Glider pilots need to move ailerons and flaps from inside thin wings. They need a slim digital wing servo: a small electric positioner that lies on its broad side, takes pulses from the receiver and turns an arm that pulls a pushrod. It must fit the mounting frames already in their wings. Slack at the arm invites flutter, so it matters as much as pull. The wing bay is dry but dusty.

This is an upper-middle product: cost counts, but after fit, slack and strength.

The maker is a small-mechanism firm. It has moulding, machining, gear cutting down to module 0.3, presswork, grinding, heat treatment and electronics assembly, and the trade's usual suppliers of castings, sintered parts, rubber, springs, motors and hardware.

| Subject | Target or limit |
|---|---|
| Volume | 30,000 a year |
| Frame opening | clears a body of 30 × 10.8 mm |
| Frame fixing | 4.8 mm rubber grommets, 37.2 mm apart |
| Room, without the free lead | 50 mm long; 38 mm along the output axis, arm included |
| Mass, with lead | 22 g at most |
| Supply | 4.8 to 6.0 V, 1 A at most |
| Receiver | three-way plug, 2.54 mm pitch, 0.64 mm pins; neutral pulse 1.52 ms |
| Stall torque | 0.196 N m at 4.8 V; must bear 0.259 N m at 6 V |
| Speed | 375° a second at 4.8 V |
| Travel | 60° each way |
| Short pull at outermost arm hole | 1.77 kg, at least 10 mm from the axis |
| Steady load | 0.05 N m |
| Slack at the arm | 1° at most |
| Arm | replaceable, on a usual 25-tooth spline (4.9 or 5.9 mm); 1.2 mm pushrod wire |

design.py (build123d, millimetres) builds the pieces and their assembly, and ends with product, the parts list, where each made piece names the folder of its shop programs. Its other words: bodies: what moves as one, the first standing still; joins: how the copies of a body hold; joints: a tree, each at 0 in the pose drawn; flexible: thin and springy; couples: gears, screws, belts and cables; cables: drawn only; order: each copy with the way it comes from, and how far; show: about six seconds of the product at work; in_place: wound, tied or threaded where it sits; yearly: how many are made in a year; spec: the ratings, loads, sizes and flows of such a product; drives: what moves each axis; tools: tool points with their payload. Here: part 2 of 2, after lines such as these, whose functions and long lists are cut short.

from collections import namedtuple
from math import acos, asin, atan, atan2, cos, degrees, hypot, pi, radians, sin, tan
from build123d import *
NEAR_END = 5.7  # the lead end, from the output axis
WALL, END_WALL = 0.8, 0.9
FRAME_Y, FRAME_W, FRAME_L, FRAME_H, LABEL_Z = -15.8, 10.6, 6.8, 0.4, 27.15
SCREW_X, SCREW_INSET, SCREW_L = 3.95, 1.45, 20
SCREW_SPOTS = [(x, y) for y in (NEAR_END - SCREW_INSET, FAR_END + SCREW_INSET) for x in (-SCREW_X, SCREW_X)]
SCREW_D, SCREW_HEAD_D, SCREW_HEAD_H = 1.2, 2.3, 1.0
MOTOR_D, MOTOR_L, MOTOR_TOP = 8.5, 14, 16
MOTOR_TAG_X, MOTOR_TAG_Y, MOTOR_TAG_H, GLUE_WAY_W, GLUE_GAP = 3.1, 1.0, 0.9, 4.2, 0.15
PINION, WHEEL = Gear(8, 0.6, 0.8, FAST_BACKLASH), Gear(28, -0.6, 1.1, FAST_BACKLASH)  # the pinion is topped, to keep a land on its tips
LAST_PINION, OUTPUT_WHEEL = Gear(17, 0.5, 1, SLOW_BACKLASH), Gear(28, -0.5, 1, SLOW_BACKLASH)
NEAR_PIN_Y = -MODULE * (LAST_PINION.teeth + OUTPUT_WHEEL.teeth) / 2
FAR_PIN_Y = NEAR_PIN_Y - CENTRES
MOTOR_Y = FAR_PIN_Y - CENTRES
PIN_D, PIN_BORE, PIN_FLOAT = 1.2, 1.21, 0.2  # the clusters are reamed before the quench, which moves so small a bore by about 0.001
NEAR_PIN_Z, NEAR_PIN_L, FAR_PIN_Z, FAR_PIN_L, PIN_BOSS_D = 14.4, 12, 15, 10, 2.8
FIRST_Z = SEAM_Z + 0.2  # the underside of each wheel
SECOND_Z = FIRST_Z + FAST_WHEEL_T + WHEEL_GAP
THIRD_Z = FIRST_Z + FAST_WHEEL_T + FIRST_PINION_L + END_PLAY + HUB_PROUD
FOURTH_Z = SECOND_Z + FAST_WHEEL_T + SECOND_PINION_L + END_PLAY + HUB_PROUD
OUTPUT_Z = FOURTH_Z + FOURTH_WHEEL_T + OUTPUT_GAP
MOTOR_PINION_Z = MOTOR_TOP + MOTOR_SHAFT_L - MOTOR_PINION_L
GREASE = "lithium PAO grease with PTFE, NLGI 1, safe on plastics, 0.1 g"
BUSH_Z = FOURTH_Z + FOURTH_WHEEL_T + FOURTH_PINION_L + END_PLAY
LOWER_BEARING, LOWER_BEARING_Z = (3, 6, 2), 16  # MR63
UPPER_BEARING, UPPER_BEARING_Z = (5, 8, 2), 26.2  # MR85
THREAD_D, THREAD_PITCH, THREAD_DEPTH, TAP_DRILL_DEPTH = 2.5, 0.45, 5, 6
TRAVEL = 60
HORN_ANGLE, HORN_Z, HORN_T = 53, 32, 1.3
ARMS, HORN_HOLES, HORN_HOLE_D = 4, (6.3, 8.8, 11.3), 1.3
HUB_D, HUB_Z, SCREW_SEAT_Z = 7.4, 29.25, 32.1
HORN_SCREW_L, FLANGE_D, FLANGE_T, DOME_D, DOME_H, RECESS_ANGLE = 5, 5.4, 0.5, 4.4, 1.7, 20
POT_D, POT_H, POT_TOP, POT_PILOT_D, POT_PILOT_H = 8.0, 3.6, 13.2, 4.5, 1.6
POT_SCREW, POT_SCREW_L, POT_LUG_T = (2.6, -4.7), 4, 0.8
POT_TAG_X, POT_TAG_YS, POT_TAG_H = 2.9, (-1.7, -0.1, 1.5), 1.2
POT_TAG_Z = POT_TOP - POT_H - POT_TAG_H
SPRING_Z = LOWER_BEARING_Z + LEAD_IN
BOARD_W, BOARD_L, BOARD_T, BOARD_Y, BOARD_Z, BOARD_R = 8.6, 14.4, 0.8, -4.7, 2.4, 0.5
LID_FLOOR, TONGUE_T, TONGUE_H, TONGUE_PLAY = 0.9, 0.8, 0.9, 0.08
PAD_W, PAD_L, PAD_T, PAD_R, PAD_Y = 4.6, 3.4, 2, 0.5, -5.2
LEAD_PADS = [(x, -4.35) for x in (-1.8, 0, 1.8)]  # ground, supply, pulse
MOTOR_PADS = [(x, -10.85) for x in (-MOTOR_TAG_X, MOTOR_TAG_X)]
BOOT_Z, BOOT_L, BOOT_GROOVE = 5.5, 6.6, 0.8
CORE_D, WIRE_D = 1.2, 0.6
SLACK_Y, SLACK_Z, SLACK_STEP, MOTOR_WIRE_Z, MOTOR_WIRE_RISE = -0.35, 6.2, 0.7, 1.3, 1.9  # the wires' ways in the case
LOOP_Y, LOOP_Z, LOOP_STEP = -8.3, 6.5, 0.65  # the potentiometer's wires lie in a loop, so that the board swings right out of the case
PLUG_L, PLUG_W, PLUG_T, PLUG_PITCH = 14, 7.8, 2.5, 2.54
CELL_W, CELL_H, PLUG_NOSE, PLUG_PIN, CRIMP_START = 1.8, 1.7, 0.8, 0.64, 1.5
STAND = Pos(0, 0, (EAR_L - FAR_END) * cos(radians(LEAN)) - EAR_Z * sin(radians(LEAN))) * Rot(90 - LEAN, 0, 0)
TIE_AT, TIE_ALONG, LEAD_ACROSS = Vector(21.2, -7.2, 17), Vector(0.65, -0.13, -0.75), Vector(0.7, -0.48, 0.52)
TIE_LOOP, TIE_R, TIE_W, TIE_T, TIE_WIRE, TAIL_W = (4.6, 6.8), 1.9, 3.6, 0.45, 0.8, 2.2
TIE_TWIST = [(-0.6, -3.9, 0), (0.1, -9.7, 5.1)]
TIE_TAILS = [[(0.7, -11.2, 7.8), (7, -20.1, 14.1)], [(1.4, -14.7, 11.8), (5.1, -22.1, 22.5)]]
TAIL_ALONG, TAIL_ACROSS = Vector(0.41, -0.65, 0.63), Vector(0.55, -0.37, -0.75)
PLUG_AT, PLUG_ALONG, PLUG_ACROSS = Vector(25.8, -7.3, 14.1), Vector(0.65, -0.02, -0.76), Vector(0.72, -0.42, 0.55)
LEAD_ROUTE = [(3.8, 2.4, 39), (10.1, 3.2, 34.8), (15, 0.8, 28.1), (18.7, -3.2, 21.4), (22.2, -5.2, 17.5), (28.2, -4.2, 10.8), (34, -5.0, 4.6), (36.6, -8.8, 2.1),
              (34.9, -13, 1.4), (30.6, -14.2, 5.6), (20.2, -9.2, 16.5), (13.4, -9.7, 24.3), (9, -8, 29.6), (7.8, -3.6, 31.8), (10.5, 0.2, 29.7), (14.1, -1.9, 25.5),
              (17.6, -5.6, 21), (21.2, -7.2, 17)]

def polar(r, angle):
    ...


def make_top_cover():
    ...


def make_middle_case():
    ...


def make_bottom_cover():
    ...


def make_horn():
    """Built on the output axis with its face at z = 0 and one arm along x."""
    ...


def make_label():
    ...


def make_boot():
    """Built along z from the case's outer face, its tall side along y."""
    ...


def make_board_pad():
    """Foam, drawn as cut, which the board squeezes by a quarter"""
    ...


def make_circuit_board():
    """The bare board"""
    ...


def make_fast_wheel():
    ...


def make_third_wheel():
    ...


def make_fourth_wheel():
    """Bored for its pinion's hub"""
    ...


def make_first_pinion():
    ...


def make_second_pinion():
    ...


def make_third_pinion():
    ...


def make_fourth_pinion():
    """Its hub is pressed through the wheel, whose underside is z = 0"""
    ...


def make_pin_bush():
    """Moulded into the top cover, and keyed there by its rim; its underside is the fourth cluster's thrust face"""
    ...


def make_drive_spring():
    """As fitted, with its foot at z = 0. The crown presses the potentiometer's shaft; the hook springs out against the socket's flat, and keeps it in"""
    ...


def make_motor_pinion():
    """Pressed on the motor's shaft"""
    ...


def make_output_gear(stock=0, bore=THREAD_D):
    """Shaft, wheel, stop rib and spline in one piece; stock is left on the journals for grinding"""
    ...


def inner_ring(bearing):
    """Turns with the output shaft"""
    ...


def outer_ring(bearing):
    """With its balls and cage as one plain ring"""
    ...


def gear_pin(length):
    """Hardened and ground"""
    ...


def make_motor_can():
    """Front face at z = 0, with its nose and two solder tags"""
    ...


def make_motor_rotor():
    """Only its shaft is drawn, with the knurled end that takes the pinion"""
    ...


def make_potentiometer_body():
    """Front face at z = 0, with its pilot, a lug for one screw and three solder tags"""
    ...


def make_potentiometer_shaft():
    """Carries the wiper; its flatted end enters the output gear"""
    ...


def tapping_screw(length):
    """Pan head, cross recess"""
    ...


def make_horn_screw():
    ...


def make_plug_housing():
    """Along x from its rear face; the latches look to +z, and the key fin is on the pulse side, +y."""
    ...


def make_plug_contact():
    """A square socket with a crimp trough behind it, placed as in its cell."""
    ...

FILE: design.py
def make_twist_tie():
    """A loop about z round the three runs of the lead, a twisted neck and two tails."""
    with BuildPart() as tie:
        with BuildSketch():
            RectangleRounded(*(size + 2 * TIE_T for size in TIE_LOOP), TIE_R)
            RectangleRounded(*TIE_LOOP, TIE_R - TIE_T, mode=Mode.SUBTRACT)
        extrude(amount=TIE_W / 2, both=True)
        fillet(tie.faces().sort_by(Axis.Z)[0].outer_wire().edges() + tie.faces().sort_by(Axis.Z)[-1].outer_wire().edges(), 0.3)
        # The wire stands out along the middle of the strip
        with BuildSketch():
            RectangleRounded(*(size + 2 * TIE_WIRE for size in TIE_LOOP), TIE_R - TIE_T + TIE_WIRE)
            RectangleRounded(*(size + TIE_T for size in TIE_LOOP), TIE_R - TIE_T / 2, mode=Mode.SUBTRACT)
        extrude(amount=TIE_WIRE / 2, both=True)
        start, end = map(Vector, TIE_TWIST)
        with BuildSketch(Plane(start, z_dir=end - start)) as strands:
            SlotOverall(1.5, 0.8)
        add(Solid.extrude_linear_with_rotation(strands.sketch.face(), start, (end - start) * 1.05, 450))
        for tail in TIE_TAILS:
            for spot, width in zip((end, *tail), (TIE_T, TAIL_W, TAIL_W)):
                with BuildSketch(Plane(spot, x_dir=TAIL_ALONG.cross(TAIL_ACROSS), z_dir=TAIL_ALONG)):
                    Rectangle(TIE_T, width)
            loft(ruled=True)
            # The wire runs on along each tail
            for spot in (end, *tail):
                with BuildSketch(Plane(spot, x_dir=TAIL_ALONG.cross(TAIL_ACROSS), z_dir=TAIL_ALONG)):
                    Circle(TIE_WIRE / 2)
            loft(ruled=True)
    return tie.part


def at(x, y, z):
    return (STAND * Pos(x, y, z)).position


def way(x, y, z):
    return (at(x, y, z) - at(0, 0, 0)).normalized()


def on_pin(y, z, angle):
    return STAND * Pos(0, y, z) * Rot(0, 0, angle)


def gap_toward(gear, angle):
    """The turn that points a tooth gap, in place of a tooth, that way."""
    return angle + 180 / gear.teeth


def ratio(driven, driving):
    return -driven.teeth / driving.teeth


PLUG = Plane(PLUG_AT, x_dir=PLUG_ALONG, z_dir=PLUG_ALONG.cross(PLUG_ACROSS)).location
TIE = Plane(TIE_AT, x_dir=TIE_ALONG.cross(LEAD_ACROSS).cross(TIE_ALONG), z_dir=TIE_ALONG).location


def cable(d, colour, route):
    return {"d": d, "finish": f"{colour} plastic", "through": [["case", spot, heading.normalized()] for spot, heading in route]}


def lead_core(k, colour):
    """One core of the flat lead, from its pad on the board through the boot to its contact; k is -1, 0 or 1 across the lead."""
    x, y = LEAD_PADS[k + 1]
    z = BOOT_Z + k * CORE_D
    route = [(at(x, y, BOARD_Z + BOARD_T), way(0, 0.6, 1)), (at(x * 0.7, SLACK_Y, SLACK_Z + k * SLACK_STEP), way(-k * 0.3, 1, 0)),
             (at(0, NEAR_END - 1.8, z), way(0, 1, 0)), (at(0, NEAR_END + BOOT_L, z), way(0, 1, 0))]
    spots = [at(0, NEAR_END + BOOT_L, BOOT_Z), *map(Vector, LEAD_ROUTE), PLUG_AT]
    for i, (before, spot, after) in enumerate(zip(spots, spots[1:], spots[2:])):
        heading = ((spot - before).normalized() / (spot - before).length + (after - spot).normalized() / (after - spot).length).normalized()
        across = way(0, 0, 1) * max(0, 2 - i) + LEAD_ACROSS
        route.append((spot + heading.cross(across).cross(heading).normalized() * k * CORE_D, heading))
    route += [((PLUG * Pos(x, k * PLUG_PITCH, 0)).position, PLUG_ALONG) for x in (0, CRIMP_START + 2)]
    return cable(CORE_D, colour, route)


def pot_wire(k, colour):
    """From the k-th tag along one side wall, round the bay and back along the other to its pad."""
    x, z, board_top = POT_TAG_X, LOOP_Z - k * LOOP_STEP, BOARD_Z + BOARD_T
    tag_y, pad_y = POT_TAG_YS[k], POT_TAG_YS[-1 - k]
    out, back, down = way(0, -1, 0), way(0, 1, 0), way(0, 0, -1)
    return cable(WIRE_D, colour, [(at(x, tag_y, POT_TAG_Z), down), (at(x, tag_y - POT_TAG_Z + z, z), out), (at(x, LOOP_Y, z), out), (at(0, LOOP_Y - x, z), way(-1, 0, 0)),
                                  (at(-x, LOOP_Y, z), back), (at(-x, pad_y - z + board_top, z), back), (at(-x, pad_y, board_top), down)])


if __name__ == "__main__":
    fast_wheel, case_screw, plug_contact = make_fast_wheel(), tapping_screw(SCREW_L), make_plug_contact()
    head_down = Rot(180, 0, 0)
    assembly = Compound(children=[
        STAND * make_middle_case(),  # Middle case-1
        STAND * make_top_cover(),  # Top cover-1
        on_pin(NEAR_PIN_Y, BUSH_Z, 0) * make_pin_bush(),  # Pin bush-1
        STAND * make_bottom_cover(),  # Bottom cover-1
        *[STAND * Pos(x, y, SCREW_HEAD_H) * head_down * case_screw for x, y in SCREW_SPOTS],  # Case screw
        STAND * Pos(0, FRAME_Y, LABEL_Z) * make_label(),  # Label-1
        STAND * Pos(0, NEAR_END - (END_WALL - BOOT_GROOVE) / 2, BOOT_Z) * Rot(-90, 0, 0) * make_boot(),  # Boot-1
        STAND * Pos(0, MOTOR_Y, MOTOR_TOP) * make_motor_can(),  # Motor can-1
        STAND * Pos(0, MOTOR_Y, MOTOR_TOP) * make_motor_rotor(),  # Motor rotor-1
        on_pin(MOTOR_Y, MOTOR_PINION_Z, 90) * make_motor_pinion(),  # Motor pinion-1
        on_pin(NEAR_PIN_Y, NEAR_PIN_Z, 0) * gear_pin(NEAR_PIN_L),  # Near pin-1
        on_pin(FAR_PIN_Y, FAR_PIN_Z, 0) * gear_pin(FAR_PIN_L),  # Far pin-1
        on_pin(FAR_PIN_Y, FIRST_Z, gap_toward(WHEEL, -90)) * fast_wheel,  # Fast wheel-1
        on_pin(FAR_PIN_Y, FIRST_Z, 90) * make_first_pinion(),  # First pinion-1
        on_pin(NEAR_PIN_Y, SECOND_Z, gap_toward(WHEEL, -90)) * fast_wheel,  # Fast wheel-2
        on_pin(NEAR_PIN_Y, SECOND_Z, -90) * make_second_pinion(),  # Second pinion-1
        on_pin(FAR_PIN_Y, THIRD_Z, gap_toward(WHEEL, 90)) * make_third_wheel(),  # Third wheel-1
        on_pin(FAR_PIN_Y, THIRD_Z, 90) * make_third_pinion(),  # Third pinion-1
        on_pin(NEAR_PIN_Y, FOURTH_Z, gap_toward(WHEEL, -90)) * make_fourth_wheel(),  # Fourth wheel-1
        on_pin(NEAR_PIN_Y, FOURTH_Z, gap_toward(LAST_PINION, 90)) * make_fourth_pinion(),  # Fourth pinion-1
        STAND * make_output_gear(),  # Output gear-1
        STAND * Pos(0, 0, SPRING_Z) * make_drive_spring(),  # Drive spring-1
        STAND * Pos(0, 0, LOWER_BEARING_Z) * inner_ring(LOWER_BEARING),  # Lower inner ring-1
        STAND * Pos(0, 0, LOWER_BEARING_Z) * outer_ring(LOWER_BEARING),  # Lower outer ring-1
        STAND * Pos(0, 0, UPPER_BEARING_Z) * inner_ring(UPPER_BEARING),  # Upper inner ring-1
        STAND * Pos(0, 0, UPPER_BEARING_Z) * outer_ring(UPPER_BEARING),  # Upper outer ring-1
        STAND * Pos(0, 0, HORN_Z) * Rot(0, 0, HORN_ANGLE) * make_horn(),  # Horn-1
        STAND * Pos(0, 0, SCREW_SEAT_Z) * Rot(0, 0, RECESS_ANGLE) * make_horn_screw(),  # Horn screw-1
        STAND * Pos(0, 0, POT_TOP) * make_potentiometer_body(),  # Potentiometer body-1
        STAND * Pos(0, 0, POT_TOP) * make_potentiometer_shaft(),  # Potentiometer shaft-1
        STAND * Pos(*POT_SCREW, POT_TOP - POT_H) * head_down * tapping_screw(POT_SCREW_L),  # Potentiometer screw-1
        STAND * Pos(0, BOARD_Y, BOARD_Z) * make_circuit_board(),  # Circuit board-1
        STAND * Pos(0, PAD_Y, LID_FLOOR) * make_board_pad(),  # Board pad-1
        PLUG * make_plug_housing(),  # Plug housing-1
        *[PLUG * Pos(0, k * PLUG_PITCH, 0) * plug_contact for k in (-1, 0, 1)],  # Plug contact
        TIE * make_twist_tie(),  # Twist tie-1
    ])

UP, DOWN = way(0, 0, 1), way(0, 0, -1)
CASE_COLOUR = "#1b1b1f plastic"
GEAR_STEEL = "case-hardening steel 16MnCr5"
MOTOR = "coreless DC motor 8.5 x 14, 4.8 to 6 V; at 4.8 V 17000 rpm, 1.54 mN m and 0.66 A at stall, knurled shaft"
POTENTIOMETER = "servo potentiometer 8 mm, 5 kohm linear, 220 degrees, 0.3 mN m to turn, flatted acetal shaft"
LOWER_NAME, UPPER_NAME = "open ball bearing MR63 3 x 6 x 2, greased", "open ball bearing MR85 5 x 8 x 2, greased"
CLUSTERS = {"first": ("Fast wheel-1", "First pinion-1", FAR_PIN_Y, FIRST_Z), "second": ("Fast wheel-2", "Second pinion-1", NEAR_PIN_Y, SECOND_Z),
            "third": ("Third wheel-1", "Third pinion-1", FAR_PIN_Y, THIRD_Z), "fourth": ("Fourth wheel-1", "Fourth pinion-1", NEAR_PIN_Y, FOURTH_Z)}
CONTACTS = [f"Plug contact-{k}" for k in (1, 2, 3)]


def made(name, material, finish, **more):
    return {name: {"folder": name.lower().replace(" ", "_"), "material": material, "finish": finish, **more}}


def put(copies, side, travel):
    return {"put": copies, "from": side, "travel": travel}


product = {
    "name": "Slim digital wing servo",
    "yearly": 30000,
    "pieces": {
        **made("Middle case", "PA6-GF30", CASE_COLOUR),
        **made("Top cover", "PA6-GF30", CASE_COLOUR),
        **made("Bottom cover", "PA6-GF30", CASE_COLOUR),
        **made("Horn", "PA6-GF30", CASE_COLOUR),
        **made("Label", "PET", "#2b2731 plastic"),
        **made("Boot", "TPE", "black rubber"),
        **made("Board pad", "foam", "dark grey foam"),
        **made("Circuit board", "FR4", "green plastic"),
        **made("Motor pinion", "brass C360", "brass"),
        **made("Fast wheel", "brass C360", "brass"),
        **made("Third wheel", GEAR_STEEL, "steel"),
        **made("Fourth wheel", GEAR_STEEL, "steel"),
        **made("First pinion", "phosphor bronze", "bronze"),
        **made("Second pinion", GEAR_STEEL, "steel"),
        **made("Third pinion", GEAR_STEEL, "steel"),
        **made("Fourth pinion", GEAR_STEEL, "steel"),
        **made("Output gear", GEAR_STEEL, "steel"),
        **made("Pin bush", "brass C360", "brass"),
        **made("Drive spring", "stainless spring steel 301", "stainless steel", flexible=True),
        "Case screw": {"bought": f"TAPPING {SCREW_D}x{SCREW_L}"},
        "Potentiometer screw": {"bought": f"TAPPING {SCREW_D}x{POT_SCREW_L}"},
        "Horn screw": {"bought": "flanged pan head screw M2.5 x 5, cross recess, with nylon locking patch", "material": "steel", "finish": "blackened steel",
                       "threads": [{"male": True, "d": THREAD_D, "pitch": THREAD_PITCH, "from": [0, 0, 0], "to": [0, 0, -HORN_SCREW_L]}]},
        "Near pin": {"bought": f"hardened and ground steel pin {PIN_D} h4 x {NEAR_PIN_L}, ends chamfered", "material": "bearing steel 100Cr6", "finish": "steel"},
        "Far pin": {"bought": f"hardened and ground steel pin {PIN_D} h4 x {FAR_PIN_L}, ends chamfered", "material": "bearing steel 100Cr6", "finish": "steel"},
        "Lower inner ring": {"bought": LOWER_NAME, "material": "bearing steel 100Cr6", "finish": "steel", "grams": 0.06},
        "Lower outer ring": {"bought": LOWER_NAME, "material": "bearing steel 100Cr6", "finish": "steel", "grams": 0.15},
        "Upper inner ring": {"bought": UPPER_NAME, "material": "bearing steel 100Cr6", "finish": "steel", "grams": 0.1},
        "Upper outer ring": {"bought": UPPER_NAME, "material": "bearing steel 100Cr6", "finish": "steel", "grams": 0.2},
        "Motor can": {"bought": MOTOR, "material": "steel", "finish": "steel", "grams": 4.2},
        "Motor rotor": {"bought": MOTOR, "material": "steel", "finish": "steel", "grams": 0.09},
        "Potentiometer body": {"bought": POTENTIOMETER, "material": "PBT-GF30", "finish": "#2f7d4a plastic", "grams": 0.6},
        "Potentiometer shaft": {"bought": POTENTIOMETER, "material": "acetal (POM)", "finish": "white plastic", "grams": 0.02},
        "Plug housing": {"bought": "servo plug housing, Futaba J, 3 ways at 2.54", "material": "PA6", "finish": "#26262a plastic"},
        "Plug contact": {"bought": "crimp socket contact for 0.64 pins, gold plated, 3 A", "material": "phosphor bronze", "finish": "gold", "grams": 0.06},
        "Twist tie": {"bought": "plastic coated wire twist tie", "material": "PVC", "finish": "black plastic", "flexible": True, "grams": 0.2},
    },
    "bodies": {
        "case": ["Middle case-1"],
        "output": ["Output gear-1", "Horn-1", "Horn screw-1", "Lower inner ring-1", "Upper inner ring-1", "Drive spring-1", "Potentiometer shaft-1"],
        **{f"{name} cluster": list(cluster[:2]) for name, cluster in CLUSTERS.items()},
        "rotor": ["Motor rotor-1", "Motor pinion-1"],
    },
    "joins": [
        *[[*CLUSTERS[name][:2], "glue"] for name in ("first", "second", "third")],  # anaerobic retaining compound in the stub spline
        [*CLUSTERS["fourth"][:2], "press"],
        ["Near pin-1", "Middle case-1", "press"],
        ["Far pin-1", "Middle case-1", "press"],
        ["Top cover-1", "Pin bush-1", "overmould"],
        ["Drive spring-1", "Output gear-1", "press"],
        ["Potentiometer body-1", "Middle case-1", "press"],
        ["Motor pinion-1", "Motor rotor-1", "press"],
        ["Motor can-1", "Middle case-1", "glue"],
        ["Lower outer ring-1", "Middle case-1", "press"],  # both outer rings sit on crush ribs, against a shoulder
        ["Upper outer ring-1", "Top cover-1", "press"],
        ["Label-1", "Top cover-1", "glue"],  # self-adhesive, as is the pad
        ["Board pad-1", "Bottom cover-1", "glue"],
        *[[contact, "Plug housing-1", "snap"] for contact in CONTACTS],
    ],
    "joints": [
        {"name": "output", "type": "hinge", "on": "case", "moves": "output", "at": at(0, 0, OUTPUT_Z), "axis": UP, "range": [-TRAVEL, TRAVEL]},
        *[{"name": f"{name} cluster", "type": "hinge", "on": "case", "moves": f"{name} cluster", "at": at(0, y, z), "axis": UP} for name, (_, _, y, z) in CLUSTERS.items()],
        {"name": "rotor", "type": "hinge", "on": "case", "moves": "rotor", "at": at(0, MOTOR_Y, MOTOR_TOP), "axis": UP},
    ],
    "couples": [
        {"follows": "fourth cluster", "drive": "output", "ratio": ratio(OUTPUT_WHEEL, LAST_PINION), "between": ["Fourth pinion-1", "Output gear-1"]},
        {"follows": "third cluster", "drive": "fourth cluster", "ratio": ratio(WHEEL, PINION), "between": ["Third pinion-1", "Fourth wheel-1"]},
        {"follows": "second cluster", "drive": "third cluster", "ratio": ratio(WHEEL, PINION), "between": ["Second pinion-1", "Third wheel-1"]},
        {"follows": "first cluster", "drive": "second cluster", "ratio": ratio(WHEEL, PINION), "between": ["First pinion-1", "Fast wheel-2"]},
        {"follows": "rotor", "drive": "first cluster", "ratio": ratio(WHEEL, PINION), "between": ["Motor pinion-1", "Fast wheel-1"]},
    ],
    # On 4.8 V: 1.54 mN m x 247.2 x 0.6 = 0.228 N m at stall, and 17000 rpm / 247.2 = 413 degrees a second before drag. On 6 V: 0.259 N m, by the current limit, and 516.
    # The efficiency of 0.6 counts on GREASE. Like all such servos it has no fuse, and it holds about 0.08 N m (0.4 W) for good.
    "drives": [{"joint": "output", "by": ["Motor can-1", "Motor rotor-1"], "rated": 0.196, "peak": 0.259, "speed": 375, "brake": False}],
    "tools": [{"on": "Horn-1", "at": at(*polar(HORN_HOLES[-1], radians(HORN_ANGLE)), HORN_Z), "payload_kg": 1.77}],  # the rated 2.0 kg cm on the outer hole
    # Supply: 4.8 to 6 V from the receiver, 0.76 A at most, through the plug (3 A) and the red and black cores to the board.
    # Logic: 3.3 V, 5 mA, from the board's regulator, for the controller and the potentiometer.
    # Command: the white core takes the pulse to the controller.
    # Motor: two wires from the board's H-bridge of four MOSFETs (3 A), which the controller holds to 0.75 A. Potentiometer: three wires of 28 mm, its wiper to the controller's converter.
    # There is no brake and no stop button: the drive ends when the plug is pulled.
    "cables": [
        *[lead_core(k, colour) for k, colour in ((-1, "black"), (0, "#c01418"), (1, "white"))],
        *[pot_wire(k, colour) for k, colour in enumerate(("orange", "yellow", "green"))],
        *[cable(WIRE_D, colour, [(at(x, MOTOR_Y + MOTOR_TAG_Y + 0.1, MOTOR_WIRE_Z), way(0, 1, 0)), (at(x, y - MOTOR_WIRE_RISE, MOTOR_WIRE_Z), way(0, 1, 0)),
                                  (at(x, y, BOARD_Z), way(0, 0.5, 1))])
          for (x, y), colour in zip(MOTOR_PADS, ("blue", "red"))],
    ],
    "order": [
        {"put": ["Middle case-1"]},
        put(["Lower outer ring-1", "Lower inner ring-1"], UP, 6),
        put(["Near pin-1", "Far pin-1"], UP, 8),
        {"group": "motor", "steps": [{"put": ["Motor can-1", "Motor rotor-1"]}, put(["Motor pinion-1"], UP, 4)]},
        put(["@motor"], DOWN, 20),
        # The potentiometer goes in with its wires on. They are soldered to the board outside the case, and so are the motor's, whose tags stand at the rim.
        put(["Potentiometer body-1", "Potentiometer shaft-1"], DOWN, 22),
        put(["Potentiometer screw-1"], DOWN, 16),
        put(["Boot-1"], DOWN, 9),
        put(["Circuit board-1"], DOWN, 6),
        # Each cluster, and then the output gear, takes GREASE on its bore and teeth as it goes on.
        *[step for name, (wheel_copy, pinion_copy, _, _) in CLUSTERS.items()
          for step in ({"group": name, "steps": [{"put": [wheel_copy]}, put([pinion_copy], UP, 4)]}, put([f"@{name}"], UP, 12))],
        {"group": "shaft", "steps": [{"put": ["Output gear-1"]}, put(["Drive spring-1"], DOWN, 8)]},
        put(["@shaft"], UP, 13),
        {"group": "top", "steps": [{"put": ["Pin bush-1"]}, put(["Top cover-1"], UP, 10), put(["Upper outer ring-1", "Upper inner ring-1"], DOWN, 13)]},
        put(["@top"], UP, 16),
        {"group": "bottom", "steps": [{"put": ["Bottom cover-1"]}, put(["Board pad-1"], UP, 4)]},
        put(["@bottom"], DOWN, 5),
        put([f"Case screw-{k}" for k in (1, 2, 3, 4)], DOWN, 23),
        put(["Label-1"], UP, 4),
        # The controller is taught its neutral with the stop rib midway between the posts, and the horn goes on there.
        put(["Horn-1"], UP, 5),
        put(["Horn screw-1"], UP, 8),
        put(["Plug housing-1"], PLUG_ALONG, 15),
        put(CONTACTS, -PLUG_ALONG, 15),
        {"put": ["Twist tie-1"], "in_place": "tied"},
    ],
    "show": [{"move": {"output": angle}, "seconds": seconds} for angle, seconds in ((TRAVEL, 1.2), (-TRAVEL, 2), (TRAVEL / 2, 1.4), (-TRAVEL / 4, 0.8), (0, 0.6))],
    "spec": {"grams": 20, "volts": 6, "watts": 4.5, "lubricant": GREASE, "loads": [{"joint": "output", "newton_metres": 0.259}]},
}
